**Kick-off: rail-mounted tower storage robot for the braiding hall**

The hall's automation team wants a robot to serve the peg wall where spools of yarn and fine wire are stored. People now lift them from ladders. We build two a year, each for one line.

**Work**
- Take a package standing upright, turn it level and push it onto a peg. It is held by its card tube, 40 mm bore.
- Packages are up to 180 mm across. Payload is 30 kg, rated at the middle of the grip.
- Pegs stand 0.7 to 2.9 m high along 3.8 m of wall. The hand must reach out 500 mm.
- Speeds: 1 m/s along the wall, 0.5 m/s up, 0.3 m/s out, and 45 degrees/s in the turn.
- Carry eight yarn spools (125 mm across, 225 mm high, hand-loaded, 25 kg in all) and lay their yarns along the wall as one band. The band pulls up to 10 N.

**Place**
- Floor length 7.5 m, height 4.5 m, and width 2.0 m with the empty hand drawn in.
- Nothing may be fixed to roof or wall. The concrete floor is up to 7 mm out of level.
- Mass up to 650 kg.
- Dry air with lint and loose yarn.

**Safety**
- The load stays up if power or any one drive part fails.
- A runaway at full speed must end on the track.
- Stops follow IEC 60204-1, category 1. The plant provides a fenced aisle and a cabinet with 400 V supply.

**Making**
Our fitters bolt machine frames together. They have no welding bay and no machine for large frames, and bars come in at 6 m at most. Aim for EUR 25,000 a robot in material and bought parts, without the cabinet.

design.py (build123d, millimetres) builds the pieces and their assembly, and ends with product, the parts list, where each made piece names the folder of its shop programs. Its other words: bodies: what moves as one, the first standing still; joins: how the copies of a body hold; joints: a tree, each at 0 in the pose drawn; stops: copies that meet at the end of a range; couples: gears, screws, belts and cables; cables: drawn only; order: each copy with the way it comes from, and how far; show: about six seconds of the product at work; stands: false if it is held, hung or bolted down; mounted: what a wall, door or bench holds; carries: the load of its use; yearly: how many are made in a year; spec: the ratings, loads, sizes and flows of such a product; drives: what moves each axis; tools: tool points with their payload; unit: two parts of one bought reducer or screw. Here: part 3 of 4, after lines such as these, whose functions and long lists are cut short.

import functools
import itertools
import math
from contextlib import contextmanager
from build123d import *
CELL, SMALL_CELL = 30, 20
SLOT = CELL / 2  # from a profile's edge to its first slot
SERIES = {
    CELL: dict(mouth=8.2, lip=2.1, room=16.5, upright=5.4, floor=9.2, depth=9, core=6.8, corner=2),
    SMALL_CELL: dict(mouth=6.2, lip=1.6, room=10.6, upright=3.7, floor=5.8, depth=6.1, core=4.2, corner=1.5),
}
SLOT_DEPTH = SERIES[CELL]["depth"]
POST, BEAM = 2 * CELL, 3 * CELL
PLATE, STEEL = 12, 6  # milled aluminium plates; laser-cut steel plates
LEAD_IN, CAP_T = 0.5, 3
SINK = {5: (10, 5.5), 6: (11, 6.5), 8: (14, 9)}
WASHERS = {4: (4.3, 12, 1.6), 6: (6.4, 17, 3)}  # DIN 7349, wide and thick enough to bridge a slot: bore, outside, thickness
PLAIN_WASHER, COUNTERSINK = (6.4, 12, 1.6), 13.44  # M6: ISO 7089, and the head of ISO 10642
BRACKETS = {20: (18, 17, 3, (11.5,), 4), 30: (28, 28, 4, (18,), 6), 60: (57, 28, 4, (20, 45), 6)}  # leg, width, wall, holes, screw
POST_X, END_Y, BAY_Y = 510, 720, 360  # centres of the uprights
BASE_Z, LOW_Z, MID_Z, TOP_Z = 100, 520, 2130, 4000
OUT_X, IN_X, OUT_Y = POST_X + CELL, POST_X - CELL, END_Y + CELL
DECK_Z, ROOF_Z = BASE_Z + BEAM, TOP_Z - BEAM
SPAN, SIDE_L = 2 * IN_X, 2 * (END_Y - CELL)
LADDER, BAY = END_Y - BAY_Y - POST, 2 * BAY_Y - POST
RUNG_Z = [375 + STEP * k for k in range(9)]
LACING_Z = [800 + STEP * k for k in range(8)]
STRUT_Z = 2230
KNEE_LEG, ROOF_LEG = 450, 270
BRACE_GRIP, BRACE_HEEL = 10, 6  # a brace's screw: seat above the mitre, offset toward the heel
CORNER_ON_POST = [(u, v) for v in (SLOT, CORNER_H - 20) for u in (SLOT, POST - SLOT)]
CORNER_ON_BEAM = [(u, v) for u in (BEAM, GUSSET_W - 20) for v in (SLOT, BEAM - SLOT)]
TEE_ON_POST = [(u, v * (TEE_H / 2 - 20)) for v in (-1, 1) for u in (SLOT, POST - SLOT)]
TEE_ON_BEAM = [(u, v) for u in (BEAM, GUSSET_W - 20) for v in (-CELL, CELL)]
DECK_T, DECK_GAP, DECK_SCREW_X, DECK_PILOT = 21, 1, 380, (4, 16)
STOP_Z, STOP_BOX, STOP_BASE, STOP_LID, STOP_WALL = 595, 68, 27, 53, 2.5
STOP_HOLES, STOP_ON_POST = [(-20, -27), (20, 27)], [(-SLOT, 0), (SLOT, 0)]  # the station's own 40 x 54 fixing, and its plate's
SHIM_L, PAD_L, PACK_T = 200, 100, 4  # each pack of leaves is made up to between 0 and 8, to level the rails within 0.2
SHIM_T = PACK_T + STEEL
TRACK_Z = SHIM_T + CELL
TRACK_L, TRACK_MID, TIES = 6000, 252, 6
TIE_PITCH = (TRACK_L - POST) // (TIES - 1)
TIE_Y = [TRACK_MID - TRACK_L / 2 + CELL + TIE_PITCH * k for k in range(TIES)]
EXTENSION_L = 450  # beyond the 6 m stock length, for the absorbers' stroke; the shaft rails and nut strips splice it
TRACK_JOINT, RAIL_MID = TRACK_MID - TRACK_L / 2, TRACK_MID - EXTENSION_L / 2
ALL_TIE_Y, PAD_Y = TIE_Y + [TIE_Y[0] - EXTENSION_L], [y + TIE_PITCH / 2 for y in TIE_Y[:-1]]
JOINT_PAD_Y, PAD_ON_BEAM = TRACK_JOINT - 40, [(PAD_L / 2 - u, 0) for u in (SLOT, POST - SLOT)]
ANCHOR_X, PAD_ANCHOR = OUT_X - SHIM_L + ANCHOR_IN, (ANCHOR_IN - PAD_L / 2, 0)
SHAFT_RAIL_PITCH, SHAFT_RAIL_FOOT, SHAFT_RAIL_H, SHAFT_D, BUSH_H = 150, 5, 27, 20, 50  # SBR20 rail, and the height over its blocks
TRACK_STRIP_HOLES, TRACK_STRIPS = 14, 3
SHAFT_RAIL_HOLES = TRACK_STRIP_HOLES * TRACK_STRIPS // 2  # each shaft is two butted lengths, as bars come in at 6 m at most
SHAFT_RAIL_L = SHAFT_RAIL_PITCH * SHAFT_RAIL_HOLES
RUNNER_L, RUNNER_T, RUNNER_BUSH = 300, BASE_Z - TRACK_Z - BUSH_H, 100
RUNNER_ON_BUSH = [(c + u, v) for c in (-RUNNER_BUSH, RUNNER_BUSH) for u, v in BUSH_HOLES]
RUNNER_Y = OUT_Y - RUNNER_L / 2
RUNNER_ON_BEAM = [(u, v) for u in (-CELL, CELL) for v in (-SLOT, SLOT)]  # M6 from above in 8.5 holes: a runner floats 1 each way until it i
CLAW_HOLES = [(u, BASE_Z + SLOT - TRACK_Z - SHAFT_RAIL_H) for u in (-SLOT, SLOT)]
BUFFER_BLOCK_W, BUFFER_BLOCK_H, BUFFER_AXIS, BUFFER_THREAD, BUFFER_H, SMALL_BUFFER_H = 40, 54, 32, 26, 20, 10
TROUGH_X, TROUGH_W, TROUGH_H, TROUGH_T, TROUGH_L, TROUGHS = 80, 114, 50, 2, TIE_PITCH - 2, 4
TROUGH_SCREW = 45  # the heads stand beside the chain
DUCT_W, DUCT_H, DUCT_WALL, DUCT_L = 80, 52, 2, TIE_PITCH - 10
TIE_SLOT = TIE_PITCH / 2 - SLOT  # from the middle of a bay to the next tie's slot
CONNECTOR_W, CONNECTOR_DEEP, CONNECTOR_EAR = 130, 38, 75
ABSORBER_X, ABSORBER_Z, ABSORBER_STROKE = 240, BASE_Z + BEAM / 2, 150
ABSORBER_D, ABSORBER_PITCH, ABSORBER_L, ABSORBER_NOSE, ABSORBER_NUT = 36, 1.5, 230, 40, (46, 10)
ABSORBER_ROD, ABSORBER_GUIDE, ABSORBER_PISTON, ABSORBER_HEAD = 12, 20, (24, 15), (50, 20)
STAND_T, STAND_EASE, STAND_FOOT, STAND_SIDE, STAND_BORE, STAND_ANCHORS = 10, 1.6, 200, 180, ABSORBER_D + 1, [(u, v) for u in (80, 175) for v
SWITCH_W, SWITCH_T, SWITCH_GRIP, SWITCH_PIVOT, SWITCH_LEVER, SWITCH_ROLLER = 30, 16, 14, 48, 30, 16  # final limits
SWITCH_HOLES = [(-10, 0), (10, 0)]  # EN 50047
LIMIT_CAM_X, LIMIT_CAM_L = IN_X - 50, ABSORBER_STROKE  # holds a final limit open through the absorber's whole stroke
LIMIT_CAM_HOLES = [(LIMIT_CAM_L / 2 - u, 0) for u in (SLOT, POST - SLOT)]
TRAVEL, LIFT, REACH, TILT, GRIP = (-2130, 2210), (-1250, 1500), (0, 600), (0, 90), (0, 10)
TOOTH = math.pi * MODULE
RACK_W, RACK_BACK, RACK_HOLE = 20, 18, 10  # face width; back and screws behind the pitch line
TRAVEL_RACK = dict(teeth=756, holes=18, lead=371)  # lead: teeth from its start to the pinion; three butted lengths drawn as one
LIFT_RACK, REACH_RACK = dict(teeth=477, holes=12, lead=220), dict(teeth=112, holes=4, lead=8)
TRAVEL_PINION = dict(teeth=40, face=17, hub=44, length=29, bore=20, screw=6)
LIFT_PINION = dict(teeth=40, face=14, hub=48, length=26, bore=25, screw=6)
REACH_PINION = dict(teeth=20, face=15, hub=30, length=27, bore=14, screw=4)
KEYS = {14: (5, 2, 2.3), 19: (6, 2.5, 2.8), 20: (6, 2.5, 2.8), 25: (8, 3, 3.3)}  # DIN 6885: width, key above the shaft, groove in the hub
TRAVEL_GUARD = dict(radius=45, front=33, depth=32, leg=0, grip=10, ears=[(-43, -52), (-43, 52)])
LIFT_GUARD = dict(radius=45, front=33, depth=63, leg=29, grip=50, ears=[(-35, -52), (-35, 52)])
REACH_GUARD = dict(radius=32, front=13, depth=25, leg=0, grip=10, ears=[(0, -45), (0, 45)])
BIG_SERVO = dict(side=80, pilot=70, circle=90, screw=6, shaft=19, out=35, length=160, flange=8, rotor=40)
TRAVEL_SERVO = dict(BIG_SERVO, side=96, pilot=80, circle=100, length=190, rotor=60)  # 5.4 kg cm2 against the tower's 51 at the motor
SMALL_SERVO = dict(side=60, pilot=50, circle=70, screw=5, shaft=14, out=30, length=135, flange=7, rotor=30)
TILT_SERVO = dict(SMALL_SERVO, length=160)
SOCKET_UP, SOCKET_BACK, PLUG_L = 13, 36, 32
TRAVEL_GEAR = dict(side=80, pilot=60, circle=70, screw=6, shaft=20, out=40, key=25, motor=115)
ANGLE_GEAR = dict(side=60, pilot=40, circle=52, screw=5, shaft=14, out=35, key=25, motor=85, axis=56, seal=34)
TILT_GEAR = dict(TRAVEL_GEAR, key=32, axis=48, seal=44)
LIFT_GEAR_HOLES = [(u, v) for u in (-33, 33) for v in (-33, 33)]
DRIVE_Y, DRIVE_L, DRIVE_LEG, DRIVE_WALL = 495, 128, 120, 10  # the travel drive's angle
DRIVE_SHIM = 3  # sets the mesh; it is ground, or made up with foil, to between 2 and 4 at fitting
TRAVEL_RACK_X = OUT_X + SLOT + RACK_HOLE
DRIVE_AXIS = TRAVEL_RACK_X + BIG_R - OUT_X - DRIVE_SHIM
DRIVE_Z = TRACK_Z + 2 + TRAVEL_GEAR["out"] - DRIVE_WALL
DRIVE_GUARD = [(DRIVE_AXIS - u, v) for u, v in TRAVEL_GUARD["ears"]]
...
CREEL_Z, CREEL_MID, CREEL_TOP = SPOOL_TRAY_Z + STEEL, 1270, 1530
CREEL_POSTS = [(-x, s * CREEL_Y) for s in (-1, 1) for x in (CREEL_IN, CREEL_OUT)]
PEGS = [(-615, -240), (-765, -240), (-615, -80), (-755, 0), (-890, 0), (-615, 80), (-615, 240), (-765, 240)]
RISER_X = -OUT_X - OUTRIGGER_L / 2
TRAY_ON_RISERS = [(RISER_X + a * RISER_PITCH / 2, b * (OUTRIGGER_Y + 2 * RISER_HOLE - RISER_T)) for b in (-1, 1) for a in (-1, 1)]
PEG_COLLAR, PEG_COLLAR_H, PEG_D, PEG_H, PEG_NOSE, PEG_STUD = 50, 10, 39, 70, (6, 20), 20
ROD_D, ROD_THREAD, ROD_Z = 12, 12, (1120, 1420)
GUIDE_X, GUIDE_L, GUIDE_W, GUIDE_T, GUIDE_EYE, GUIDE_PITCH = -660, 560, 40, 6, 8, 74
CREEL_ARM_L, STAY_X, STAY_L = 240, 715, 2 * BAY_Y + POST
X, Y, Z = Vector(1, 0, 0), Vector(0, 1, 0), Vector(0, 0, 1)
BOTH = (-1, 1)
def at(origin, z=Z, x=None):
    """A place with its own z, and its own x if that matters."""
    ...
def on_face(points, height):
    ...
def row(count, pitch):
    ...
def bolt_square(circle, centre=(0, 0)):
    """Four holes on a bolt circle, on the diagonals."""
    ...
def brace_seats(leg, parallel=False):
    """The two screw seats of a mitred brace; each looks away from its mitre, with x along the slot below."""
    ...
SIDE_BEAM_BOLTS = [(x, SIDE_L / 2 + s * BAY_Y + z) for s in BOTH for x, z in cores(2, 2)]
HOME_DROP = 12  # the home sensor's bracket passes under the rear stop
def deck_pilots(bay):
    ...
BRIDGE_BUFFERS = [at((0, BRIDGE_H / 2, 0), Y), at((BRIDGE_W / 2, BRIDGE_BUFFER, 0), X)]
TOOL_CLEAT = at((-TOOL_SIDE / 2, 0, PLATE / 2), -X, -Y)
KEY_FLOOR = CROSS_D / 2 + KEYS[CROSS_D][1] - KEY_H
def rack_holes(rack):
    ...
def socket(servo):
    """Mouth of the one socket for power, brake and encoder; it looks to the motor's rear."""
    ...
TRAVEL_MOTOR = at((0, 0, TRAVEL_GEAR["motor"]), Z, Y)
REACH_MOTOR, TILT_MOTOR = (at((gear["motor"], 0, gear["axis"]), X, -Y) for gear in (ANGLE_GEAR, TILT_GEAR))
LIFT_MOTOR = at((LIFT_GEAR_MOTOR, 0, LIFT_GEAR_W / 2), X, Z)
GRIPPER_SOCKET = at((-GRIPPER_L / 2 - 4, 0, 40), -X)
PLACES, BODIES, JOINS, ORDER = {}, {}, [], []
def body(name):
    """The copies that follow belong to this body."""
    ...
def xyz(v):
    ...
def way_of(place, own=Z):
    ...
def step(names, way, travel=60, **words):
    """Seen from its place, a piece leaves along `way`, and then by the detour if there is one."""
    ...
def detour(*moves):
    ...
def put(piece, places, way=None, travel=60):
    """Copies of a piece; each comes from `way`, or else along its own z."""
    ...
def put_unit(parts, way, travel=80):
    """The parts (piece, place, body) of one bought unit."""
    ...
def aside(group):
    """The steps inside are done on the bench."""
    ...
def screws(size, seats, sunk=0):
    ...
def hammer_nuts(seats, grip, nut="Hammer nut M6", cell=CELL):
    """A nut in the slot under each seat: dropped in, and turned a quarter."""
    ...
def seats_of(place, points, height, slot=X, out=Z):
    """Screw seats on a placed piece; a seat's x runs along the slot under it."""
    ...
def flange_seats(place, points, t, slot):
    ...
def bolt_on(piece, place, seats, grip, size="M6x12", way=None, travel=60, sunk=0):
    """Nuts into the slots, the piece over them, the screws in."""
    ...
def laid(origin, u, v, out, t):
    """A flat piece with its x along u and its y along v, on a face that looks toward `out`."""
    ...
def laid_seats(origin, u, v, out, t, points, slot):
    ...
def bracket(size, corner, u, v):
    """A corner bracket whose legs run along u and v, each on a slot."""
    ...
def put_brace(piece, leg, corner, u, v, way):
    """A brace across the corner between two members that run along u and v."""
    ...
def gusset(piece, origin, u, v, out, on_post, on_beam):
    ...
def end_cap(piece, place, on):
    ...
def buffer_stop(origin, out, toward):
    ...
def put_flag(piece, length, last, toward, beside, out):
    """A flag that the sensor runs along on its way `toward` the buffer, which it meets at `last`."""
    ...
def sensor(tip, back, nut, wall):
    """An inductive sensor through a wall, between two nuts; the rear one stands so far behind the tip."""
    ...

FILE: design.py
def put_rack(piece, rack, pitch_point, along, out, sense):
    """A rack on a face that looks toward `out`; its own x runs with `along` or against it."""
    place = at(Vector(pitch_point) + along * (TOOTH * (rack["teeth"] * (sense < 0) - rack["lead"])), out, along * sense)
    grip = RACK_W - SINK[6][1]
    bolt_on(piece, place, seats_of(place, rack_holes(rack), grip), grip, "M6x20", sunk=SINK[6][1])


def earth_lug(place, slot=X):
    bolt_on("Earth lug", place, seats_of(place, [(0, 0)], LUG_T, slot), LUG_T, "M6x10")


def lead_cleat(place):
    grip = LEAD_CLEAT["height"]
    bolt_on("Lead cleat", place, [place * Pos(0, 0, grip)], grip, "M6x20")


def rail_seats(place, rail):
    return seats_of(place, [(u, 0) for u in row(rail["holes"], RAIL_PITCH)], rail["h"] - rail["sink"])


LEADS = {}  # axis: where its servo cable leaves the motor's plug


def put_motor(axis, servo, place, owner):
    """A servo motor on its gearbox, with its shaft keyed in the input hub."""
    name = axis.capitalize()
    put_unit([(f"{name} motor", place, owner), (f"{name} rotor", place, f"{axis} rotor")], way_of(place), 50)
    screws({6: "M6x20", 5: "M5x16"}[servo["screw"]], seats_of(place, bolt_square(servo["circle"]), servo["flange"]))
    put("Motor plug", place * Pos(socket(servo)), travel=20)
    LEADS[axis] = (place * Pos(socket(servo)) * Pos(0, 0, PLUG_L)).position


def put_gearbox(axis, place, motor, owner, turns, way):
    name = axis.capitalize()
    put_unit([(f"{name} gearbox", place, owner), (f"{name} gearbox output", place, turns), (f"{name} gearbox input", place * motor, f"{axis} rotor")], way, 400)


def put_pinion(piece, size, place):
    put(piece, place, way_of(place, -Z), 40)
    length = {6: 8, 4: 6}[size["screw"]]
    top = size["bore"] / 2 + KEYS[size["bore"]][1] + length
    put(f"Set screw M{size['screw']}", place * at((top, 0, (size["face"] + size["length"]) / 2), X), travel=12)


def put_guard(piece, size, place):
    """Gives the seats on top of its ears."""
    put(piece, place, travel=size["depth"] + 10)
    return seats_of(place, size["ears"], size["grip"])


def on_washers(d, seats, kind="Washer"):
    put(f"{kind} M{d}", seats, travel=10)
    return [seat * Pos(0, 0, (WASHERS[d] if kind == "Washer" else PLAIN_WASHER)[2]) for seat in seats]


def yarn_eyes(places, on):
    JOINS.extend([eye, on, "glue"] for eye in put("Yarn eye", places, travel=12))


def rail_beam(piece, place, side, pad_y):
    """A beam gets its pads on the bench, is levelled on a pack under each, and is anchored."""
    pads, name = [at((side * (OUT_X - PAD_L / 2), y, PACK_T), Z, X * side) for y in pad_y], f"{'wall' if side > 0 else 'room'} {piece.lower()}"
    with aside(name):
        put(piece, place)
        for pad in pads:
            bolt_on("Rail pad", pad, seats_of(pad, PAD_ON_BEAM, 0, Y, -Z), STEEL, "countersunk M6x12")
    put("Levelling pack", [pad * Pos(0, 0, -PACK_T) for pad in pads])
    step([f"@{name}"], Z)
    put("Short anchor", [pad * Pos(*PAD_ANCHOR, STEEL) for pad in pads], travel=20)


# Track
body("track")
put("Levelling pack", [at((s * (OUT_X - SHIM_L / 2 + x), y, 0), Z, X * s) for y in ALL_TIE_Y for s in BOTH for x in row(2, PAD_L)])
put("Shim", [at((s * (OUT_X - SHIM_L / 2), y, PACK_T), Z, X * s) for y in ALL_TIE_Y for s in BOTH])
put("Track tie", [at((-IN_X, y, SHIM_T + SLOT), X, Y) for y in ALL_TIE_Y], Z)
put("Anchor plate", [at((s * ANCHOR_X, y, TRACK_Z)) for y in ALL_TIE_Y for s in BOTH])
put("Floor anchor", [at((s * ANCHOR_X, y, TRACK_Z + STEEL)) for y in ALL_TIE_Y for s in BOTH])
rail_beam("Track beam", at((-POST_X, TRACK_JOINT, SHIM_T + SLOT), Y, X), -1, PAD_Y)
rail_beam("Rack beam", at((POST_X + SLOT, TRACK_JOINT, SHIM_T + SLOT), Y, X), 1, PAD_Y)
for s in BOTH:
    rail_beam("Track extension", at((s * POST_X, TRACK_JOINT - EXTENSION_L, SHIM_T + SLOT), Y, X), s, [JOINT_PAD_Y])
for y, s in itertools.product(ALL_TIE_Y, BOTH):
    side = -1 if y == TIE_Y[-1] else 1
    bracket(60, (s * IN_X, y + side * CELL, SHIM_T + SLOT), X * -s, Y * side)
for y in row(TRACK_STRIPS, SHAFT_RAIL_PITCH * TRACK_STRIP_HOLES):  # the middle strips run on under the shafts' joints
    put("Track nut strip", [at((s * POST_X + x, RAIL_MID + y, TRACK_Z - SERIES[CELL]["lip"]), Z, Y) for s in BOTH for x in row(2, CELL)], Y, TRACK_L / 2 - y + 1400)
for s, end in itertools.product(BOTH, BOTH):
    place = at((s * POST_X, RAIL_MID + end * SHAFT_RAIL_L / 2, TRACK_Z), Z, Y * end)
    put("Shaft rail", place)
    screws("M5x12", seats_of(place, [(u, v) for u in row(SHAFT_RAIL_HOLES, SHAFT_RAIL_PITCH) for v in row(2, CELL)], SHAFT_RAIL_FOOT))
put_rack("Travel rack", TRAVEL_RACK, (TRAVEL_RACK_X, DRIVE_Y, TRACK_Z), Y, Z, -1)  # clocked from the wall-side shaft within 0.05 at each screw
FLOOR_END = at((TROUGH_X, TIE_Y[1] + SLOT, TRACK_Z + TROUGH_T))
for y in TIE_Y[1:1 + TROUGHS]:
    place = at((TROUGH_X, y + TIE_PITCH / 2, TRACK_Z))
    seats = seats_of(place, [(a * TROUGH_SCREW, b * TIE_SLOT) for b in BOTH for a in BOTH], TROUGH_T)
    hammer_nuts(seats, TROUGH_T)
    put("Trough", place)
    if y == TIE_Y[1]:  # the floor chain's fixed end shares the first two screws
        put("Floor chain end", FLOOR_END)
        screws("M6x12", [seats.pop(0) * Pos(0, 0, CHAIN_TONGUE) for _ in BOTH])
    screws("M6x10", on_washers(6, seats, "Contact washer"))
place = at((TROUGH_X, TIE_Y[0] + TIE_PITCH / 2, TRACK_Z))
bolt_on("Duct", place, seats_of(place, [(a * CELL, b * TIE_SLOT) for b in BOTH for a in BOTH], DUCT_WALL), DUCT_WALL, "M6x10")
put("Duct lid", place * Pos(0, 0, DUCT_H))
place = at((TROUGH_X, TIE_Y[0] - SLOT, TRACK_Z))
bolt_on("Connector", place, seats_of(place, [(s * CONNECTOR_EAR, 0) for s in BOTH], CHAIN_TONGUE), CHAIN_TONGUE)
TRACK_EARTH = at((TROUGH_X + 160, TIE_Y[0] - SLOT, TRACK_Z), Z, -X)
earth_lug(TRACK_EARTH)

# The tower's two side walls
body("tower")
LIFT_RAILS = [at((OUT_X, s * LIFT_RAIL_Y, LIFT_RAIL_Z), X, Z) for s in BOTH]
for side, wall_name in zip(BOTH, ("room side", "wall side")):
    x = side * POST_X
    with aside(wall_name):
        foot, head = at((x, SIDE_L / 2, BASE_Z + BEAM / 2), -Y, -X), at((x, SIDE_L / 2, TOP_Z - BEAM / 2), -Y, X)
        put("Foot beam", foot, Z)
        put("Inner post", [at((x, s * BAY_Y, DECK_Z)) for s in BOTH])
        if side > 0:
            for z in row(3, LIFT_RAIL["holes"] * RAIL_PITCH / 3):
                put("Lift nut strip", [rail * Pos(z, 0, -SERIES[CELL]["lip"]) for rail in LIFT_RAILS], Z, ROOF_Z - LIFT_RAIL_Z - z + 520)
        put("Side beam", head, Z)
        screws("M8x100", [beam * at((u, BEAM / 2 - SINK[8][1], v), Y) for beam in (foot, head) for u, v in SIDE_BEAM_BOLTS])
        for s in BOTH:
            post = put("Corner post", at((x, s * END_Y, BASE_Z)), Y * s)[0]
            end_cap("End cap 60x60", at((x, s * END_Y, TOP_Z)), post)
            for z, v in ((BASE_Z, Z), (TOP_Z, -Z)):
                gusset("Corner gusset", (side * OUT_X, s * OUT_Y, z), Y * -s, v, X * side, CORNER_ON_POST, CORNER_ON_BEAM)
            inner, outer = s * (BAY_Y + CELL), s * (END_Y - CELL)
            levels = RUNG_Z if side > 0 else [STRUT_Z]
            put("Rung", [at((x + side * SLOT, inner, z), Y * s) for z in levels], X * side)
            for z in levels:
                bracket(30, (x + side * SLOT, inner, z - SLOT), Y * s, -Z)
                bracket(30, (x + side * SLOT, outer, z - SLOT), Y * -s, -Z)
            for k, z in enumerate(LACING_Z if side < 0 else []):
                rise = Z * (-1) ** k
                place = at((x + SLOT, (inner + outer) / 2, z), (rise - Y * s).normalized(), (rise + Y * s).normalized())
                bolt_on("Lacing", place, [place * seat for seat in brace_seats(LADDER, True)], BRACE_GRIP, "M6x16", X, 100, CELL)
        for rail in LIFT_RAILS if side > 0 else []:
            s = math.copysign(1, rail.position.Y)
            put_rack("Lift rack", LIFT_RACK, (LIFT_RACK_X, s * BAY / 2, CROSS_Z), Z, Y * -s, s)
            put("Lift rail", rail)
            screws("M5x16", rail_seats(rail, LIFT_RAIL))
            middle = rail * Pos(CARRIAGE_MID - LIFT_RAIL_Z, 0, 0)
            for piece, place in (("Lift block", Pos(-LIFT_BLOCK_Z, 0, 0)), ("Rail brake", Rot(0, 0, 90 - 90 * s)), ("Lift block", Pos(LIFT_BLOCK_Z, 0, 0))):
                put_unit([(piece, middle * place, "carriage")], Z, TOP_Z - CARRIAGE_Z)

# Runners
RUNNERS = [at((a * POST_X, b * RUNNER_Y, BASE_Z - RUNNER_T), Z, Y) for a in BOTH for b in BOTH]
for k, place in enumerate(RUNNERS):
    with aside(f"runner {k + 1}"):
        put("Runner plate", place)
        put("Bushing block", [place * Pos(s * RUNNER_BUSH, 0, -BUSH_H) for s in BOTH], -Z)
        screws("M6x12", seats_of(place, RUNNER_ON_BUSH, RUNNER_T - SINK[6][1]))

# The tower's frame
TOWER_END = at((TROUGH_X, BAY_Y - SLOT, LOW_Z - CELL), -Z, -X)
TOWER_EARTH = at((TROUGH_X + 1.5 * CABLE_PITCH, BAY_Y - SLOT, LOW_Z + CELL), Z, -Y), at((TRUNK_CLEAT_X, BAY_Y + CELL, LOW_Z - SLOT), Y, -X)
with aside("low crossbar"):
    put("Low crossbar", at((-IN_X, BAY_Y, LOW_Z), X))
    bolt_on("Floor chain end", TOWER_END, seats_of(TOWER_END, [(s * TROUGH_SCREW, 0) for s in BOTH], CHAIN_TONGUE), CHAIN_TONGUE)
    for place, slot in zip(TOWER_EARTH, (Y, X)):
        earth_lug(place, slot)
CLAWS = {(a, b): ((a * POST_X, b * (OUT_Y + STEEL), TRACK_Z + SHAFT_RAIL_H), X, Z, Y * b, STEEL) for a in BOTH for b in BOTH}  # each shares a gusset's lowest screws
with aside("tower"):
    step(["@room side"], -X)
    put("Cross beam", [at((-IN_X, y, z), X, Y) for y in (-END_Y, -BAY_Y, BAY_Y, END_Y) for z in (BASE_Z + BEAM / 2, MID_Z, TOP_Z - BEAM / 2)])
    step(["@low crossbar"], X)
    step(["@wall side"], X)
    for side, s in itertools.product(BOTH, BOTH):
        inward, out = X * -side, Y * s
        hammer_nuts(laid_seats(*CLAWS[side, s], CLAW_HOLES, Z), 2 * STEEL)
        gusset("Corner gusset", (side * OUT_X, s * OUT_Y, BASE_Z), inward, Z, out, CORNER_ON_POST[2:], CORNER_ON_BEAM)
        gusset("Corner gusset", (side * OUT_X, s * OUT_Y, TOP_Z), inward, -Z, out, CORNER_ON_POST, CORNER_ON_BEAM)
        gusset("Tee gusset", (side * OUT_X, s * OUT_Y, MID_Z), inward, Z, out, TEE_ON_POST, TEE_ON_BEAM)
        gusset("Tee gusset", (side * OUT_X, s * (BAY_Y + side * CELL), MID_Z), inward, Z, out * side, TEE_ON_POST, TEE_ON_BEAM)
        bracket(60, (side * IN_X, s * BAY / 2, BASE_Z + SLOT), inward, -out)
        with detour(-out * BAY_Y, -inward * BAY_Y):
            bracket(60, (side * IN_X, s * (BAY_Y - SLOT), ROOF_Z), inward, -Z)
        with detour(Y * -BAY_Y, -inward * BAY_Y):
            bracket(60, (side * IN_X, BAY_Y - SLOT, LOW_Z + s * CELL), inward, Z * s)
        for z, v in ((DECK_Z, Z), (MID_Z - BEAM / 2, -Z), (MID_Z + BEAM / 2, Z), (ROOF_Z, -Z)):
            put_brace("Knee brace", KNEE_LEG, (side * IN_X, s * (END_Y + SLOT), z), inward, v, out)
        put_brace("Roof brace", ROOF_LEG, (side * IN_X, s * SIDE_L / 2, ROOF_Z + SLOT), inward, -out, Z)
        put_brace("Bay brace", LADDER, (side * IN_X, s * BAY / 2, ROOF_Z + SLOT), inward, -out, Z)
    for piece, y, bay in (("End deck", -(BAY_Y + END_Y) / 2, LADDER), ("Middle deck", 0, BAY), ("End deck", (BAY_Y + END_Y) / 2, LADDER)):
        wall, (hole,) = BRACKETS[30][2:4]
        under = BASE_Z + BEAM / 2 + hole
        for a, b in itertools.product((-1, 0, 1), BOTH):
            place = at((a * DECK_SCREW_X, y + b * bay / 2, under), -Z, Y * -b)
            bolt_on("Bracket 30", place, flange_seats(place, [(0, hole)], wall, Y), wall)
        with detour(X * -2 * OUT_X):
            put(piece, at((0, y, under + DECK_T), -Z), Z, 200)
        put("Deck screw", [at((u, y + v, under - wall), -Z) for u, v in deck_pilots(bay)], travel=25)
    place = at((-SENSOR_X, TRAVEL_SENSOR_Y, BASE_Z), -Z, X)
    bolt_on("Sensor bracket", place, seats_of(place, SENSOR_ON_BEAM, SENSOR_T), SENSOR_T, travel=30)
    tip = IN_X - FLAG_T - SENSOR_GAP
    TRAVEL_SENSOR = sensor((-tip, TRAVEL_SENSOR_Y, BASE_Z - SENSOR_DROP), X, tip - SENSOR_X + SENSOR_T, SENSOR_T)
    lead_cleat(at((DECK_CABLE[0] - LEAD_CLEAT["offsets"][0], BAY_Y + SLOT, BASE_Z), -Z, X))
    for s in BOTH:
        face = ((LIMIT_CAM_X, s * (OUT_Y - LIMIT_CAM_L / 2), BASE_Z), Y * s, X, -Z, FLAG_T)
        bolt_on("Limit cam", laid(*face), laid_seats(*face, LIMIT_CAM_HOLES, X), FLAG_T, "M6x10")

# The runners go onto the shafts one by one; the tower is lowered onto them, and screwed down once they have found the gauge
for k, place in enumerate(RUNNERS):
    step([f"@runner {k + 1}"], Y * math.copysign(1, place.position.Y), TRACK_L / 2)
step(["@tower"], Z, 100)
for place in RUNNERS:
    with detour(Y * math.copysign(2 * POST, -place.position.Y), X * math.copysign(2 * POST, place.position.X)):
        screws("M6x90", on_washers(6, seats_of(place, RUNNER_ON_BEAM, RUNNER_T + BEAM - SINK[8][1]), "Plain washer"), SINK[8][1])
for (_, s), claw in CLAWS.items():
    put("Rail claw", laid(*claw), Y * s, TRACK_L / 2)
    screws("M6x20", laid_seats(*claw, CLAW_HOLES, Z))

# At each end of the track: a slow-down flag, a final limit switch, and a shock absorber that is anchored to the slab
body("track")
ABSORBERS, LIMIT_SWITCHES = {}, {}

for s, end, name in zip(BOTH, TRAVEL, ("near", "far")):
    put_flag("Travel flag", TRAVEL_FLAG_L, (-IN_X, end + TRAVEL_SENSOR_Y, SHIM_T + SLOT), Y * s, Z, X)
    place = LIMIT_SWITCHES[f"{name} limit"] = at((IN_X, end + s * (OUT_Y + STEEL + SWITCH_ROLLER / 2), SHIM_T + SLOT), -X, -Y)
    seats = seats_of(place, SWITCH_HOLES, SWITCH_GRIP)
    hammer_nuts(seats, SWITCH_GRIP, "Hammer nut M4")
    put_unit([("Limit switch", place, "track"), ("Limit lever", place * Pos(0, SWITCH_PIVOT), f"{name} limit")], -X)
    screws("M4x20", seats)
    stand = at((ABSORBER_X, end + s * (OUT_Y + ABSORBER_HEAD[1] + ABSORBER_STROKE + ABSORBER_NOSE + STAND_T), 0), Z, Y * -s)
    put("Absorber stand", stand)
    put("Short anchor", seats_of(stand, STAND_ANCHORS, STAND_T), travel=20)
    place = ABSORBERS[f"{name} absorber"] = stand * at((STAND_T + ABSORBER_NOSE, 0, ABSORBER_Z), X)
    with aside(f"{name} end stop"):
        put_unit([("Shock absorber", place, "track"), ("Absorber rod", place, f"{name} absorber")], Z)
        put("Absorber nut", stand * at((STAND_T, 0, ABSORBER_Z), X), Y * s, ABSORBER_L)
    step([f"@{name} end stop"], Y * -s, ABSORBER_L)
    put("Absorber nut", stand * at((0, 0, ABSORBER_Z), -X), travel=ABSORBER_L)
end_cap("End cap 30x60", at((-POST_X, TRACK_JOINT + TRACK_L, SHIM_T + SLOT), Y), "Track beam-1")
end_cap("End cap 30x90", at((POST_X + SLOT, TRACK_JOINT + TRACK_L, SHIM_T + SLOT), Y), "Rack beam-1")
end_cap("End cap 30x30", at((OUT_X + SLOT, TRACK_JOINT, SHIM_T + SLOT), -Y), "Rack beam-1")
for k, s in enumerate(BOTH):
    end_cap("End cap 30x60", at((s * POST_X, TRACK_JOINT - EXTENSION_L, SHIM_T + SLOT), -Y), f"Track extension-{k + 1}")

# Travel drive
body("tower")
angle = at((OUT_X + DRIVE_SHIM, DRIVE_Y, DRIVE_Z))
with aside("travel drive"):
    place = angle * Pos(DRIVE_AXIS, 0, DRIVE_WALL)
    put("Drive angle", angle)
    put_gearbox("travel", place, TRAVEL_MOTOR, "tower", "travel pinion", Z)
    screws("M6x20", seats_of(place, bolt_square(TRAVEL_GEAR["circle"]), -DRIVE_WALL, X, -Z))
    put_motor("travel", TRAVEL_SERVO, place * TRAVEL_MOTOR, "tower")
    body("travel pinion")
    put_pinion("Travel pinion", TRAVEL_PINION, place * Pos(0, 0, -TRAVEL_GEAR["out"]))
    body("tower")
    nuts = put_guard("Travel guard", TRAVEL_GUARD, angle * at((DRIVE_AXIS, 0, 0), -Z, -X))
    screws("M6x30", seats_of(angle, DRIVE_GUARD, DRIVE_WALL))
    put("Nut M6", nuts, travel=20)
seats = flange_seats(angle, DRIVE_ON_BEAM, DRIVE_WALL, Y)
hammer_nuts(seats, DRIVE_WALL + DRIVE_SHIM)
put("Drive shim", at((OUT_X, DRIVE_Y, DRIVE_Z), X))
step(["@travel drive"], X, 150)
screws("M6x20", seats)
LIFT_BUFFERS = []
for s, end in zip(BOTH, LIFT):
    LIFT_BUFFERS += [buffer_stop((OUT_X, side * BAY_Y, CARRIAGE_MID + end + s * (CARRIAGE_H / 2 + BUFFER_H + BUFFER_BLOCK_W / 2)), X, Z * -s) for side in BOTH]
    put_flag("Lift flag", LIFT_FLAG_L, (OUT_X, BAY_Y - SLOT, CARRIAGE_MID + end), Z * s, -Y, X)

# Lift drive: cross shaft, gearbox, cheeks, flange units and pinions
torque_arm = at((FRAME_X, LIFT_GEAR_Y, CARRIAGE_Z + CARRIAGE_H - CELL), -Y, -X)
with aside("lift drive"):
    body("cross shaft")
    shaft = at((CROSS_X, 0, CROSS_Z), Y, -X)
    put("Cross shaft", shaft)
    put("Gearbox key", shaft * at((KEY_FLOOR, 0, GEARBOX_KEY_Y), X, Z))
    body("carriage")
    place = shaft * Pos(0, 0, LIFT_GEAR_Y)
    put_gearbox("lift", place, LIFT_MOTOR, "carriage", "cross shaft", -Y)
    put("Torque arm", torque_arm, -Y, 300)
    screws("M6x16", seats_of(place, LIFT_GEAR_HOLES, -TORQUE_T, X, -Z))
    put_motor("lift", BIG_SERVO, place * LIFT_MOTOR, "carriage")
    for s in BOTH:
        put("Cheek", laid((CHEEK_X, s * CHEEK_Y, ARM_Z), X, Z, Y * s, PLATE), Y * s, 100)
        place = at((CROSS_X, s * (CHEEK_Y + PLATE), CROSS_Z), Y * s, Z * -s)
        put_unit([("Flange unit", place, "carriage"), ("Flange unit outer ring", place, "carriage"), ("Flange unit inner ring", place, "cross shaft")], Y * s)
        bolts = [(u, 0) for u in row(2, UCFL_E)]
        put("Bolt M14x45", seats_of(place, bolts, UCFL_G, Y))
        put("Nut M14", seats_of(place, bolts, -PLATE, Y, -Z), travel=20)
        body("cross shaft")
        put("Pinion key", shaft * at((KEY_FLOOR, 0, s * PINION_KEY_Y), X, Z))
        put_pinion("Lift pinion", LIFT_PINION, at((CROSS_X, s * LIFT_PINION_Y, CROSS_Z), Y * -s, -X))
        body("carriage")
        screws("M6x60", on_washers(6, put_guard("Lift guard", LIFT_GUARD, at(place.position, Y * s)), "Plain washer"))

with aside("mast"):
    put("Mast", at((MAST_X, CHEEK_Y - SLOT, MAST_Z)))
    mast_seats = laid_seats((CHEEK_X, CHEEK_Y, ARM_Z), X, Z, Y, PLATE, CHEEK_MAST, Z)
    hammer_nuts(mast_seats, PLATE)
    CARRIAGE_EARTH = at((MAST_X + SLOT, CHEEK_Y - SLOT, MAST_Z + MAST_L - CELL), X, Z)
    earth_lug(CARRIAGE_EARTH)
    for z, out in ((MAST_Z, -Z), (MAST_Z + MAST_L, Z)):
        end_cap("End cap 30x30", at((MAST_X, CHEEK_Y - SLOT, z), out), "Mast-1")
    place = at((MAST_X - SLOT, CHEEK_Y - MAST_WEB, MAST_LOW), Y, -X)
    bolt_on("Mast bracket", place, flange_seats(place, MAST_ON_POST, MAST_T, Y), MAST_T, "M6x10")
    put("Chain end", at((MAST_FACE, CHAIN_Y, CHAIN_TOP), -X, Y))
    screws("M6x16", flange_seats(place, MAST_CHAIN, MAST_T + CHAIN_TONGUE, Y))
    put("Nut M6", [place * at((0, y, z), -X) for y, z in MAST_CHAIN], travel=20)
    CARRIAGE_BOX = place * at((*MAST_BOX, 0), -Z, -X)
    put("Terminal box", CARRIAGE_BOX)
    screws("M6x16", seats_of(CARRIAGE_BOX, BOX_HOLES, BOX_WALL))
    put("Nut M6", seats_of(CARRIAGE_BOX, BOX_HOLES, -MAST_T, X, -Z), travel=20)
    put("Terminal box lid", CARRIAGE_BOX * Pos(0, 0, BOX_BASE))

with aside("carriage"):
    plates = [((FRAME_X, 0, CARRIAGE_MID), Y * s, Z, -X) for s in BOTH]
    for s in BOTH:
        z = CARRIAGE_MID + s * (CARRIAGE_H / 2 - CELL)
        if s > 0:
            put("Carriage upright", [at((FRAME_X + CELL, side * (CARRIAGE_Y - SLOT), BED_Z)) for side in BOTH])
        beam = put("Carriage beam", at((FRAME_X + CELL, -CARRIAGE_Y, z), Y), Z)[0]
        for side in BOTH:
            end_cap("End cap 60x60", at((FRAME_X + CELL, side * CARRIAGE_Y, z), Y * side), beam)
    for face in plates:
        seats = laid_seats(*face, PLATE, PLATE_ON_BEAMS, Y) + laid_seats(*face, PLATE, PLATE_ON_UPRIGHT, Z)
        bolt_on("Carriage plate", at((CARRIAGE_X, 0, CARRIAGE_MID), X, face[1]), seats, PLATE, "M6x20")
    tip = OUT_X + FLAG_T + SENSOR_GAP
    LIFT_SENSOR = sensor((tip, LIFT_SENSOR_Y, CARRIAGE_MID), X, FRAME_X - tip, PLATE)
    torque_seats, bed = flange_seats(torque_arm, TORQUE_ON_BEAM, TORQUE_T, Z), at((CHEEK_X, 0, BED_Z))
    bed_seats = seats_of(bed, BED_ON_BEAM, PLATE, Y)
    hammer_nuts(torque_seats, TORQUE_T)
    hammer_nuts(bed_seats, PLATE)

# The carriage goes onto its blocks from outside; the lift drive comes through the tower and meshes with the racks
step(["@carriage"], X, 200)
screws("M5x12", [seat for origin, u, v, _ in plates for seat in laid_seats(origin, u, v, X, -SINK[5][1], PLATE_ON_BLOCKS, Z)], SINK[5][1])
step(["@lift drive"], -X, 1200)
screws("M6x12", torque_seats)
screws("M6x25", [seat for origin, u, v, _ in plates for seat in laid_seats(origin, u, v, X, 0, PLATE_ON_CHEEK[:-1], Z)])
step(["@mast"], -X, 1000)
screws("M6x20", mast_seats)

# Wrist
forks = at((TILT_X, -CELL, TILT_Z), -Y, X), at((TILT_X, CELL + FORK_T, TILT_Z), -Y, X)
tilt_axis, tool_face = at((TILT_X, 0, TILT_Z), Y, X), at((TOOL_X, 0, TILT_Z), X, -Y)
gripper = tool_face * Pos(0, 0, PLATE)
body("wrist")
with aside("tilt block"):
    put("Tilt block", tilt_axis)
    put("Tilt shaft", tilt_axis * Rot(0, 0, 180), Y, 80)
    put("Tilt pin", tilt_axis * at((0, -BLOCK_R, TILT_PIN_Y), Y), Z, 70)
    JOINS.append(["Tilt pin-1", "Tilt block-1", "press"])
    for s in BOTH:
        place = at((TILT_X, s * CELL, TILT_Z), Y * s)
        _, inner = put_unit([("Bearing outer ring", place, "slide"), ("Bearing inner ring", place, "wrist")], Y * s)
        JOINS.append([inner, "Tilt shaft-1", "press"])
    JOINS += [[pin, "Tilt block-1", "press"] for pin in put("Dowel", seats_of(tool_face, TOOL_DOWELS, -PLATE - DOWEL_IN))]
    put("Tool plate", tool_face * Pos(0, 0, -PLATE))
    screws("M6x20", seats_of(tool_face, TOOL_ON_BLOCK, -SINK[6][1]))
    WRIST_CLEAT = tool_face * Pos(0, 0, -PLATE) * TOOL_CLEAT
    put("Lead cleat", WRIST_CLEAT)
    screws("M6x25", WRIST_CLEAT * Pos(0, 0, LEAD_CLEAT["height"]))
with aside("gripper"):
    put_unit([("Gripper", gripper, "wrist"), ("Near jaw", gripper, "near jaw"), ("Far jaw", gripper * Rot(0, 0, 180), "far jaw")], X)
    put("Gripper plug", gripper * GRIPPER_SOCKET, travel=20)
    put("Gripper adapter", gripper * Rot(180, 0, 0))
    screws("M5x16", seats_of(tool_face, GRIPPER_HOLES, SINK[5][1], X, -Z))
    for turn, jaw in ((0, "near jaw"), (180, "far jaw")):
        body(jaw)
        place = gripper * Rot(0, 0, turn) * Pos(0, 0, FINGER_Z)
        put("Finger", place * Rot(90, 0, 0), X)
        screws("M8x25", place * Pos(JAW_SCREW, 0, FINGER_FOOT))
body("slide")
with aside("fork bridge"):
    place = forks[0] * Pos(*BRIDGE_AT, -CELL)
    put("Fork bridge", place)
    JOINS += [[pin, "Fork bridge-1", "press"] for s in BOTH for pin in put("Fork dowel", seats_of(place, BRIDGE_DOWELS, s * (CELL - DOWEL_IN), X, Z * s))]
    put("Tilt buffer", [place * seat for seat in BRIDGE_BUFFERS], travel=20)
with aside("drive fork"):
    put("Drive fork", forks[0])
    step(["@fork bridge"], Y)
    screws("M6x20", seats_of(forks[0], FORK_ON_BRIDGE, FORK_T))
    place = at((TILT_X, -CELL - FORK_T, TILT_Z), -Y, -X)
    put_gearbox("tilt", place, TILT_MOTOR, "slide", "wrist", -Y)
    screws("M6x12", seats_of(place, bolt_square(TILT_GEAR["circle"]), FORK_SINK - FORK_T, X, -Z))
    put_motor("tilt", TILT_SERVO, place * TILT_MOTOR, "slide")

# Reach slide
slide = at((SLIDE_X, 0, SLIDE_Z))
with aside("reach drive"):
    put("Slide plate", slide)
    place = slide * Pos(0, REACH_GEAR_Y, PLATE)
    put_gearbox("reach", place, REACH_MOTOR, "slide", "reach pinion", Z)
    screws("M5x20", seats_of(place, bolt_square(ANGLE_GEAR["circle"]), -PLATE, X, -Z))
    put_motor("reach", SMALL_SERVO, place * REACH_MOTOR, "slide")
    put("Towing block", slide * Pos(0, LOOP_Y, PLATE))
    put("Reach chain end", slide * at((0, LOOP_Y, PLATE + TOW_H), Z, Y))
    screws("M6x65", seats_of(slide, SLIDE_CHAIN, PLATE + TOW_H + CHAIN_TONGUE))
    body("reach pinion")
    put_pinion("Reach pinion", REACH_PINION, place * Pos(0, 0, -ANGLE_GEAR["out"]))
    body("slide")
    screws("M6x20", on_washers(6, put_guard("Reach guard", REACH_GUARD, slide * at((0, REACH_GEAR_Y, 0), -Z, Y)), "Plain washer"))
with aside("slide"):
    boom = at((SLIDE_X - SLIDE_L / 2 + CAP_T, 0, SLIDE_Z - CELL), X)
    put("Boom", boom)
    for place in (boom * Rot(180, 0, 0), boom * Pos(0, 0, BOOM_L)):
        end_cap("End cap 60x60", place, "Boom-1")
    seats = seats_of(forks[0], FORK_ON_BOOM, FORK_T) + seats_of(forks[1], FORK_ON_BOOM, 0, X, -Z)
    top_seats = seats_of(slide, SLIDE_ON_BOOM, PLATE)
    hammer_nuts(seats, FORK_T)
    hammer_nuts(top_seats, PLATE)
    step(["@drive fork"], -Y)
    step(["@tilt block"], Y)
    put("Idler fork", forks[1], Y)
    screws("M6x20", seats_of(forks[1], FORK_ON_BRIDGE, 0, X, -Z))
    screws("M6x16", seats_of(forks[0], FORK_ON_BOOM[:-2], FORK_T) + seats_of(forks[1], FORK_ON_BOOM, 0, X, -Z))
    place = at((TILT_X - HOLDER_X, -CELL - FORK_T, YARN_Z), -Y, -X)  # it shares the drive fork's last two screws
    put("Tube holder", place, -Z)
    screws("M6x20", seats_of(place, HOLDER_ON_FORK, HOLDER_T))
    YARN_TUBE = place * at(((HOLDER_T + YARN_TUBE_THREAD) / 2, 0, HOLDER_EYE), -X)
    put("Yarn tube", YARN_TUBE)
    put("Sensor nut", [place * at((0, 0, HOLDER_EYE), -X), place * at((HOLDER_T, 0, HOLDER_EYE), X)], travel=YARN_TUBE_L)
    SLIDE_CLEATS = seats_of(forks[1], FORK_CLEATS, 0, -Y, -Z)
    put("Lead cleat", SLIDE_CLEATS)
    screws("M6x25", [place * Pos(0, 0, LEAD_CLEAT["height"]) for place in SLIDE_CLEATS])
    step(["@reach drive"], Z, 150)
    screws("M6x20", top_seats)
    step(["@gripper"], X)
    body("wrist")
    screws("M8x25", seats_of(gripper, TOOL_THREADS, 0))

body("carriage")
for s, arm_name in zip(BOTH, ("near arm", "far arm")):
    with aside(arm_name):
        put("Reach arm", at((ARM_X, s * ARM_Y, ARM_Z + CELL), X))
        rail = at((ARM_X + ARM_L / 2, s * (ARM_Y + SLOT), ARM_Z + POST))
        put("Reach nut strip", rail * Pos(0, 0, -SERIES[CELL]["lip"]), X, ARM_L)
        blocks = [("Reach block", at((SLIDE_X + a * SLIDE_BLOCK, rail.position.Y, rail.position.Z)), "slide") for a in BOTH]
        put("Reach rail", rail)
        screws("M4x16", rail_seats(rail, REACH_RAIL))
        put_unit(blocks, -X, 2 * SLIDE_L)
        hammer_nuts(seats_of(bed, [p for p in BED_ON_ARMS if p[1] * s > 0], 0, X, -Z), PLATE)
        if s > 0:
            put_rack("Reach rack", REACH_RACK, (SLIDE_X, REACH_RACK_Y, ARM_Z + POST), X, Z, -1)
END_STOPS = {"rear stop": ("Rear stop", ARM_X, BOTH, -X), "near stop": ("Front stop", ARM_X + ARM_L, [-1], X), "far stop": ("Front stop", ARM_X + ARM_L, [1], X)}
for name, (piece, x, sides, out) in END_STOPS.items():
    with aside(name):
        put(piece, laid((x, 0, ARM_Z), Y * sides[-1], Z, out, STEEL))
        put("Small buffer", [at((x, s * END_BUFFER[0], ARM_Z + END_BUFFER[1]), -out) for s in sides], travel=20)
        if piece == "Rear stop":
            yarn_eyes(at((x - STEEL, YARN_Y, YARN_Z), out), "Rear stop-1")
            place = at((x - STEEL - SENSOR_T, 0, ARM_Z - HOME_DROP), X, Z)
            put("Sensor bracket", place, -Z)
            screws("M6x10", seats_of(place, SENSOR_ON_BEAM, 0, X, -Z))
            tip = SLIDE_Z - POST - SENSOR_GAP  # the boom passes over it for the last 16 of the way home
            REACH_SENSOR = sensor((place.position.X + SENSOR_DROP, 0, tip), -Z, tip - place.position.Z, SENSOR_T)
with aside("handler"):
    put("Bed plate", bed)
    step(["@near arm"], Z)
    step(["@far arm"], Z)
    screws("M6x20", seats_of(bed, BED_ON_ARMS, 0, X, -Z))
    place = at((ARM_X + TRAY_L / 2, -ARM_Y - CELL, ARM_Z - TRAY_T), Z, -Y)
    seats = flange_seats(place, TRAY_ON_ARM, TRAY_T, Y)
    hammer_nuts(seats, TRAY_T)
    put("Cable tray", place, -Y)
    screws("M6x10", on_washers(6, seats, "Contact washer"))
    put("Reach chain end", bed * at((BED_CHAIN_X, LOOP_Y, PLATE), Z, Y))
    screws("M6x16", seats_of(bed, BED_CHAIN, PLATE + CHAIN_TONGUE))
    step(["@slide"], Z, 150)
    body("slide")
    screws("M4x16", seats_of(slide, SLIDE_ON_BLOCKS, PLATE))
    body("carriage")
    for name, (piece, x, sides, out) in END_STOPS.items():
        step([f"@{name}"], out)
        screws("M8x25", [seat for s in sides for seat in laid_seats((x, 0, ARM_Z), Y * s, Z, out, STEEL, ARM_CORES, Y)])
step(["@handler"], -X, 1400)
screws("M6x20", bed_seats)
screws("M6x25", seats_of(bed, BED_ON_CHEEKS, 0, X, -Z))

# Spool platform and frame
body("tower")
put("Outrigger", [at((-OUT_X, s * OUTRIGGER_Y, DECK_Z - CELL), -X, Z) for s in BOTH])
put("Platform beam", at((SLOT - OUT_X - OUTRIGGER_L, -LADDER / 2, DECK_Z - CELL), Y, Z), -X)
for k, s in enumerate(BOTH):
    end_cap("End cap 30x60", at((-OUT_X - OUTRIGGER_L, s * OUTRIGGER_Y, DECK_Z - CELL), -X, Z), f"Outrigger-{k + 1}")
    for z in row(2, CELL):
        bracket(60, (-OUT_X, s * LADDER / 2, DECK_Z - CELL + z), -X, Y * -s)
    bracket(30, (CELL - OUT_X - OUTRIGGER_L, s * LADDER / 2, DECK_Z - SLOT), X, Y * -s)
    place = at((RISER_X, s * (OUTRIGGER_Y + RISER_HOLE), DECK_Z), Z, Y * -s)
    bolt_on("Riser", place, seats_of(place, [(RISER_HOLE, v) for v in row(2, RISER_PITCH)], RISER_T, Y), RISER_T, "M6x10")
with aside("spool frame"):
    put("Spool tray", at((0, 0, SPOOL_TRAY_Z)))
    put("Peg", [at(p) for p in on_face(PEGS, CREEL_Z)])
    put("Nut M10", [at(p, -Z) for p in on_face(PEGS, SPOOL_TRAY_Z)], travel=20)
    posts = put("Front frame post", [at(p) for p in on_face(CREEL_POSTS[:2], CREEL_Z)])
    posts += put("Rear frame post", [at(p) for p in on_face(CREEL_POSTS[2:], CREEL_Z)])
    for post, top in zip(posts, on_face(CREEL_POSTS, CREEL_TOP)):
        end_cap("End cap 20x20", at(top), post)
    screws("M5x20", [at(p, -Z) for p in on_face(CREEL_POSTS, SPOOL_TRAY_Z)])
    for z in (CREEL_MID, CREEL_TOP - SMALL_CELL / 2):
        for a, b in ((0, 1), (2, 3), (0, 2), (1, 3)):
            start, end = Vector(*CREEL_POSTS[a], z), Vector(*CREEL_POSTS[b], z)
            along = (end - start).normalized()
            put("Frame bar", at(start + along * (SMALL_CELL / 2), along), along.cross(Z), 30)
            bracket(20, start + (along - Z) * (SMALL_CELL / 2), along, -Z)
            bracket(20, end - (along + Z) * (SMALL_CELL / 2), -along, -Z)
    put("Guide rod", [at((-CREEL_IN - SMALL_CELL / 2, -CREEL_Y, z), -X) for z in ROD_Z], -Y)
    seats = [at((-x + s * SMALL_CELL / 2, -CREEL_Y, z), X * s) for x, s in ((CREEL_IN, 1), (CREEL_OUT, -1)) for z in ROD_Z]
    screws("M4x30", on_washers(4, seats))
    place = at((GUIDE_X, 0, CREEL_MID + SMALL_CELL / 2), Z, Y)
    seats = seats_of(place, [(s * CREEL_Y, 0) for s in BOTH], GUIDE_T, Y)
    hammer_nuts(seats, GUIDE_T, "Small hammer nut M4", SMALL_CELL)
    put("Thread guide", place, -Y, GUIDE_L)
    screws("M4x12", on_washers(4, seats))
    GUIDE_EYES = seats_of(place, [(u, 0) for u in row(len(PEGS), GUIDE_PITCH)], GUIDE_T)
    yarn_eyes(GUIDE_EYES, "Thread guide-1")
    TENSIONER = at((-CREEL_IN, YARN_Y, CREEL_TOP))
    seats = seats_of(TENSIONER, [TENSIONER_SCREW], TENSIONER_T, Y)
    hammer_nuts(seats, TENSIONER_T, "Small hammer nut M4", SMALL_CELL)
    put("Yarn tensioner", TENSIONER)
    screws("M4x8", seats)
    stay_seats = [at((-STAY_X, s * CREEL_Y, CREEL_TOP + CELL - SLOT_DEPTH)) for s in BOTH]
    hammer_nuts(stay_seats, CELL - SLOT_DEPTH, "Small hammer nut M4", SMALL_CELL)
with detour(X * -500):
    step(["@spool frame"], Z, 30)
screws("M6x20", [at(p) for p in on_face(TRAY_ON_RISERS, CREEL_Z)])
put("Nut M6", [at(p, -Z) for p in on_face(TRAY_ON_RISERS, SPOOL_TRAY_Z - RISER_T)], travel=20)
put("Frame stay", at((-STAY_X, STAY_L / 2, CREEL_TOP + SLOT), -Y, X), Z)
screws("M4x25", stay_seats)
for s in BOTH:
    y = s * (BAY_Y + SLOT)
    with aside(f"{'near' if s < 0 else 'far'} frame arm"):
        arm = put("Frame arm", at((-OUT_X, y, CREEL_TOP + POST), -X, Z))[0]
        end_cap("End cap 30x60", at((-OUT_X - CREEL_ARM_L, y, CREEL_TOP + POST), -X, Z), arm)
        seat = at((-STAY_X, y, CREEL_TOP), -Z, X)
        hammer_nuts([seat], CELL)
    step([f"@{ORDER[-1]['group']}"], Z)
    bracket(60, (-OUT_X, y, CREEL_TOP + CELL), -X, -Z)
    screws("M6x40", on_washers(6, [seat]))
    end_cap("End cap 30x30", at((-STAY_X, s * STAY_L / 2, CREEL_TOP + SLOT), Y * s), "Frame stay-1")
put("Spool", [at(p) for p in on_face(PEGS, CREEL_Z + PEG_COLLAR_H)], travel=300)

# Electrics on the tower
BASE_BOX = at((BASE_BOX_X, BAY / 2, LOW_Z), -Y, -X)
bolt_on("Terminal box", BASE_BOX, seats_of(BASE_BOX, BOX_HOLES, BOX_WALL), BOX_WALL)
put("Terminal box lid", BASE_BOX * Pos(0, 0, BOX_BASE))
place = at((CHAIN_X - 2 * CHAIN_R - CHAIN_AXIS - HANGER_T, BAY / 2, MID_Z), X, -Y)
bolt_on("Chain hanger", place, flange_seats(place, HANGER_ON_BEAM, HANGER_T, Z), HANGER_T)
HANGING_END = place * Pos(BAY / 2 - CHAIN_Y, HANGER_CHAIN[0][1], HANGER_T)
put("Chain end", HANGING_END)
screws("M6x16", seats_of(place, HANGER_CHAIN, HANGER_T + CHAIN_TONGUE))
put("Nut M6", seats_of(place, HANGER_CHAIN, 0, X, -Z), travel=20)
grip = TRUNK_CLEAT["height"]
for place in [at((SLOT - POST_X, BAY_Y + CELL, z), Y, X) for z in TRUNK_CLEAT_Z] + [at((TRUNK_CLEAT_X, BAY_Y + CELL, MID_Z + CELL), Y, -Z)]:
    bolt_on("Trunk cleat", place, seats_of(place, [(0, 0)], grip, Y), grip, "M6x20", travel=20)
lead_cleat(at((LEAD_OFF + LEAD_CLEAT["offsets"][1] - IN_X, SLOT - BAY_Y, DECK_Z), Z, -X))
STOP_STATIONS = {"room stop": at((-POST_X, -OUT_Y - PLATE, STOP_Z), -Y, X), "wall stop": at((POST_X, -OUT_Y - PLATE, STOP_Z), -Y, X)}
for name, place in STOP_STATIONS.items():
    bolt_on("Station plate", place * Pos(0, 0, -PLATE), seats_of(place, STOP_ON_POST, -SINK[6][1], Y), PLATE - SINK[6][1], sunk=SINK[6][1])
    put("Stop station", place)
    screws("M4x8", seats_of(place, STOP_HOLES, STOP_WALL))
    put_unit([("Stop station lid", place, "tower"), ("Stop button", place, name)], -Y)

# ---------------------------------------------------------------- energy chains and cables


def route(owner, radius, *corners):
    """A cable's way over one body: straight from corner to corner, with every corner rounded."""
    corners = [Vector(corner) for corner in corners]
    ways = [(b - a).normalized() for a, b in itertools.pairwise(corners)]
    points = [(corners[0], ways[0])]
    for corner, (a, b) in zip(corners[1:], itertools.pairwise(ways)):
        half = math.radians(a.get_angle(b)) / 2
        crown = corner + (b - a).normalized() * (radius / math.cos(half) - radius)
        points += [(corner - a * radius * math.tan(half), a), (crown, (a + b).normalized()), (corner + b * radius * math.tan(half), b)]
    points.append((corners[-1], ways[-1]))
    points = points[:1] + [b for a, b in itertools.pairwise(points) if (b[0] - a[0]).length > 1]
    return [[owner, xyz(point), xyz(way)] for point, way in points]


def lay(d, through, finish="black rubber"):
    CABLES.append({"d": d, "finish": finish, "through": through})


def cable(d, owner, corners, finish="black rubber"):
    lay(d, route(owner, CABLE_BEND * d, *corners), finish)


def terminal(box, u, side=-1):
    """Where the cable through a box's gland ends, at the row of terminals; the control cables come from side 1."""
    return (box * Pos(u, side * TERMINAL_V, TRUNK_W if side > 0 else LEAD_W)).position


def lug_end(place):
    return (place * Pos(LUG_L, 0, LUG_AXIS)).position


def in_cleat(place):
    return (place * Pos(LEAD_CLEAT["offsets"][0], 0, LEAD_CLEAT["axis"])).position


def level(point, z):
    return point.X, point.Y, z


# Between the cleats, leads are tied to the frame every 200; the ties are left out
CABLES, GREEN, GREY = [], "green rubber", "light grey rubber"
floor_z, floor_top, hanging_x = FLOOR_END.position.Z + CHAIN_AXIS, TOWER_END.position.Z - CHAIN_AXIS, CHAIN_X - 2 * CHAIN_R
loop_low, loop_top, behind = ARM_Z + LOOP_AXIS, SLIDE_Z + PLATE + TOW_H + LOOP_AXIS, BAY_Y + CELL + LEAD_OFF
floor_mouth, carriage_mouth, trunk_bend = TOWER_END.position.Y + CHAIN_END_L, CHAIN_TOP - CHAIN_END_L, CABLE_BEND * TRUNK_D
FLOOR_LANES = dict(zip(("lift", "tilt", "reach", "control", "earth", "travel"), row(6, CABLE_PITCH)))
HANGING_LANES = dict(zip(("earth", "lift", "tilt", "reach", "control"), row(5, -CABLE_PITCH)))
LOOP_LANES = dict(zip(("gripper", "tilt", "reach"), row(3, CABLE_PITCH + 1)))


def floor_chain(lane):
    x = TROUGH_X + lane
    bend = route("tower", (floor_top - floor_z) / 2, (x, 0, floor_z), (x, FLOOR_BEND_Y, floor_z), (x, FLOOR_BEND_Y, floor_top), (x, floor_mouth, floor_top))
    return [["track", [x, FLOOR_END.position.Y + CHAIN_END_L, floor_z], xyz(Y)]] + bend[1:]


def hanging_chain(lane):
    y = CHAIN_Y + lane
    bend = route("tower", CHAIN_R, (hanging_x, y, HANGING_END.position.Z - CHAIN_END_L), (hanging_x, y, CHAIN_LOW), (CHAIN_X, y, CHAIN_LOW), (CHAIN_X, y, CHAIN_TOP))
    return bend[:-1] + [["carriage", [CHAIN_X, y, carriage_mouth], xyz(Z)]]


def reach_chain(lane):
    y = LOOP_Y + lane
    bend = route("carriage", (loop_top - loop_low) / 2, (CHEEK_X + BED_CHAIN_X - CHAIN_END_L, y, loop_low), (LOOP_X, y, loop_low), (LOOP_X, y, loop_top), (SLIDE_X, y, loop_top))
    return bend[:-1] + [["slide", [SLIDE_X - CHAIN_END_L, y, loop_top], xyz(X)]]


def to_tower(name, d, *corners):
    """From the connector through the duct and the floor chain, and on by those corners."""
    x = TROUGH_X + FLOOR_LANES[name]
    start = ["track", [x, TIE_Y[0] - SLOT + CONNECTOR_DEEP / 2, floor_z], xyz(Y)]
    return [start] + floor_chain(FLOOR_LANES[name])[:-1] + route("tower", CABLE_BEND * d, (x, floor_mouth, floor_top), *corners)


def up_the_post(name):
    """The corners from behind the low crossbar, up the third post and along the middle beam to the hanging chain."""
    k, y = list(HANGING_LANES).index(name), CHAIN_Y + HANGING_LANES[name]
    offset, over, rise = TRUNK_CLEAT["offsets"][k], MID_Z + BEAM + k * (CABLE_PITCH + 1), hanging_x - HANGING_LANES[name]
    x, z = SLOT - POST_X + offset, MID_Z + CELL - offset
    return [(x, behind, LOW_Z - SLOT + k * (CABLE_PITCH + 1)), (x, behind, z), (rise, behind, z), (rise, behind, over), (hanging_x, y, over), (hanging_x, y, HANGING_END.position.Z - CHAIN_END_L)]


def to_carriage(name, bend, crown, down, *corners):
    """Through the hanging chain, over its end by `crown`, down to a corner, and on by the others."""
    y, z = CHAIN_Y + HANGING_LANES[name], CHAIN_TOP + crown
    return hanging_chain(HANGING_LANES[name])[1:-1] + route("carriage", bend, (CHAIN_X, y, carriage_mouth), (CHAIN_X, y, z), level(Vector(down), z), down, *corners)


def round_the_cheek(name, x, z):
    """The corners down the near side of the handler, in between the reach chain's runs and back into its fixed end."""
    y, outside, turn, between = LOOP_Y + LOOP_LANES[name], -CHEEK_Y - 35, CHEEK_X + BED_CHAIN_X + 50, loop_low + 66
    return [(x, outside, z), (x, outside, between), (x, y, between), (turn, y, between), (turn, y, loop_low), (CHEEK_X + BED_CHAIN_X - CHAIN_END_L, y, loop_low)]


def to_slide(name, d, x, *corners):
    """Through the reach chain to a corner at that x on the slide, and on by the others."""
    y = LOOP_Y + LOOP_LANES[name]
    return reach_chain(LOOP_LANES[name])[1:-1] + route("slide", CABLE_BEND * d, (SLIDE_X - CHAIN_END_L, y, loop_top), (x, y, loop_top), *corners)


# Between its two end links, each chain is drawn as a band of three strands round its cables
for chain, size in ((floor_chain, FLOOR_CHAIN), (hanging_chain, HANGING_CHAIN), (reach_chain, REACH_CHAIN)):
    for lane in row(3, (size["width"] - size["height"]) / 2):
        lay(size["height"] - 1, chain(lane), "black plastic")

# Servo cables: each runs uncut from its socket in the connector to its motor's plug
x, front, plug = TROUGH_X + FLOOR_LANES["travel"], BAY / 2 - 35, LEADS["travel"]
lay(TRUNK_D, to_tower("travel", TRUNK_D, (x, front, floor_top), (x + BEAM, front, floor_top), (x + BEAM, behind, floor_top), (x + 2 * BEAM, behind, floor_top),
                      (x + 2 * BEAM + POST, behind, LOW_Z), (IN_X - POST, behind, LOW_Z), (IN_X, plug.Y, LOW_Z), level(plug, LOW_Z), plug))
wing, below, lead_z = CHEEK_Y - MAST_WEB + MAST_T + LEAD_OFF, MAST_LOW - 38, MAST_LOW - 12
for k, name in enumerate(("lift", "tilt", "reach")):
    x, post, plug, down, low = TROUGH_X + FLOOR_LANES[name], up_the_post(name), LEADS[name], CHAIN_X - 100 + 20 * k, floor_top - 72
    through = to_tower(name, TRUNK_D, (x, front, floor_top), (x, front, low), (x - 45, behind, low), (x - 45, behind, post[0][2]), *post)
    onward = [(down - POST, BEAM, below), (plug.X - 40, BEAM + SLOT, plug.Z), plug - X * 40, plug] if name == "lift" else round_the_cheek(name, CHEEK_X - 25 - 15 * k, below + 24 * (k - 1))
    through += to_carriage(name, 3.25 * TRUNK_D, 80 - 15 * k, (down, wing, below), *onward)
    if name == "tilt":
        through += to_slide(name, TRUNK_D, plug.X - 40, plug - X * 40, plug)
    if name == "reach":
        through += to_slide(name, TRUNK_D, SLIDE_X + 50, (SLIDE_X + 50, -40, plug.Z), (plug.X + 40, -40, plug.Z), plug + X * 40, plug)
    lay(TRUNK_D, through)

# Control cable: connector to base box, and base box to carriage box
x, end = TROUGH_X + FLOOR_LANES["control"], terminal(BASE_BOX, TRUNK_U[0], 1)
low = LOW_Z - BOX_H / 2 - GLAND_H - 40
lay(TRUNK_D, to_tower("control", TRUNK_D, (x, front, floor_top), (x, front, low), level(end, low), end))
start, post, over = terminal(BASE_BOX, TRUNK_U[1], 1), up_the_post("control"), behind + CABLE_PITCH + 1
through = route("tower", trunk_bend, start, level(start, low), (start.X, over, low), (start.X, over, post[0][2]), (start.X - 2 * POST, behind, post[0][2]), *post)
lay(TRUNK_D, through + to_carriage("control", trunk_bend, 50, terminal(CARRIAGE_BOX, TRUNK_U[1], 1)))

# Protective earth: connector to track, connector to tower, tower to carriage
start, lug = Vector(TROUGH_X + CONNECTOR_W / 2, TIE_Y[0] - SLOT, TRACK_Z + DUCT_H / 2), lug_end(TRACK_EARTH)
cable(EARTH_D, "track", (start, start + X * 20, lug - X * 20, lug), GREEN)
lug = lug_end(TOWER_EARTH[0])
lay(EARTH_D, to_tower("earth", EARTH_D, (lug.X, front, floor_top), (lug.X, front, lug.Z), lug), GREEN)
lug = lug_end(TOWER_EARTH[1])
lay(EARTH_D, route("tower", CABLE_BEND * EARTH_D, lug, *up_the_post("earth")) + to_carriage("earth", CABLE_BEND * EARTH_D, 45, lug_end(CARRIAGE_EARTH)), GREEN)
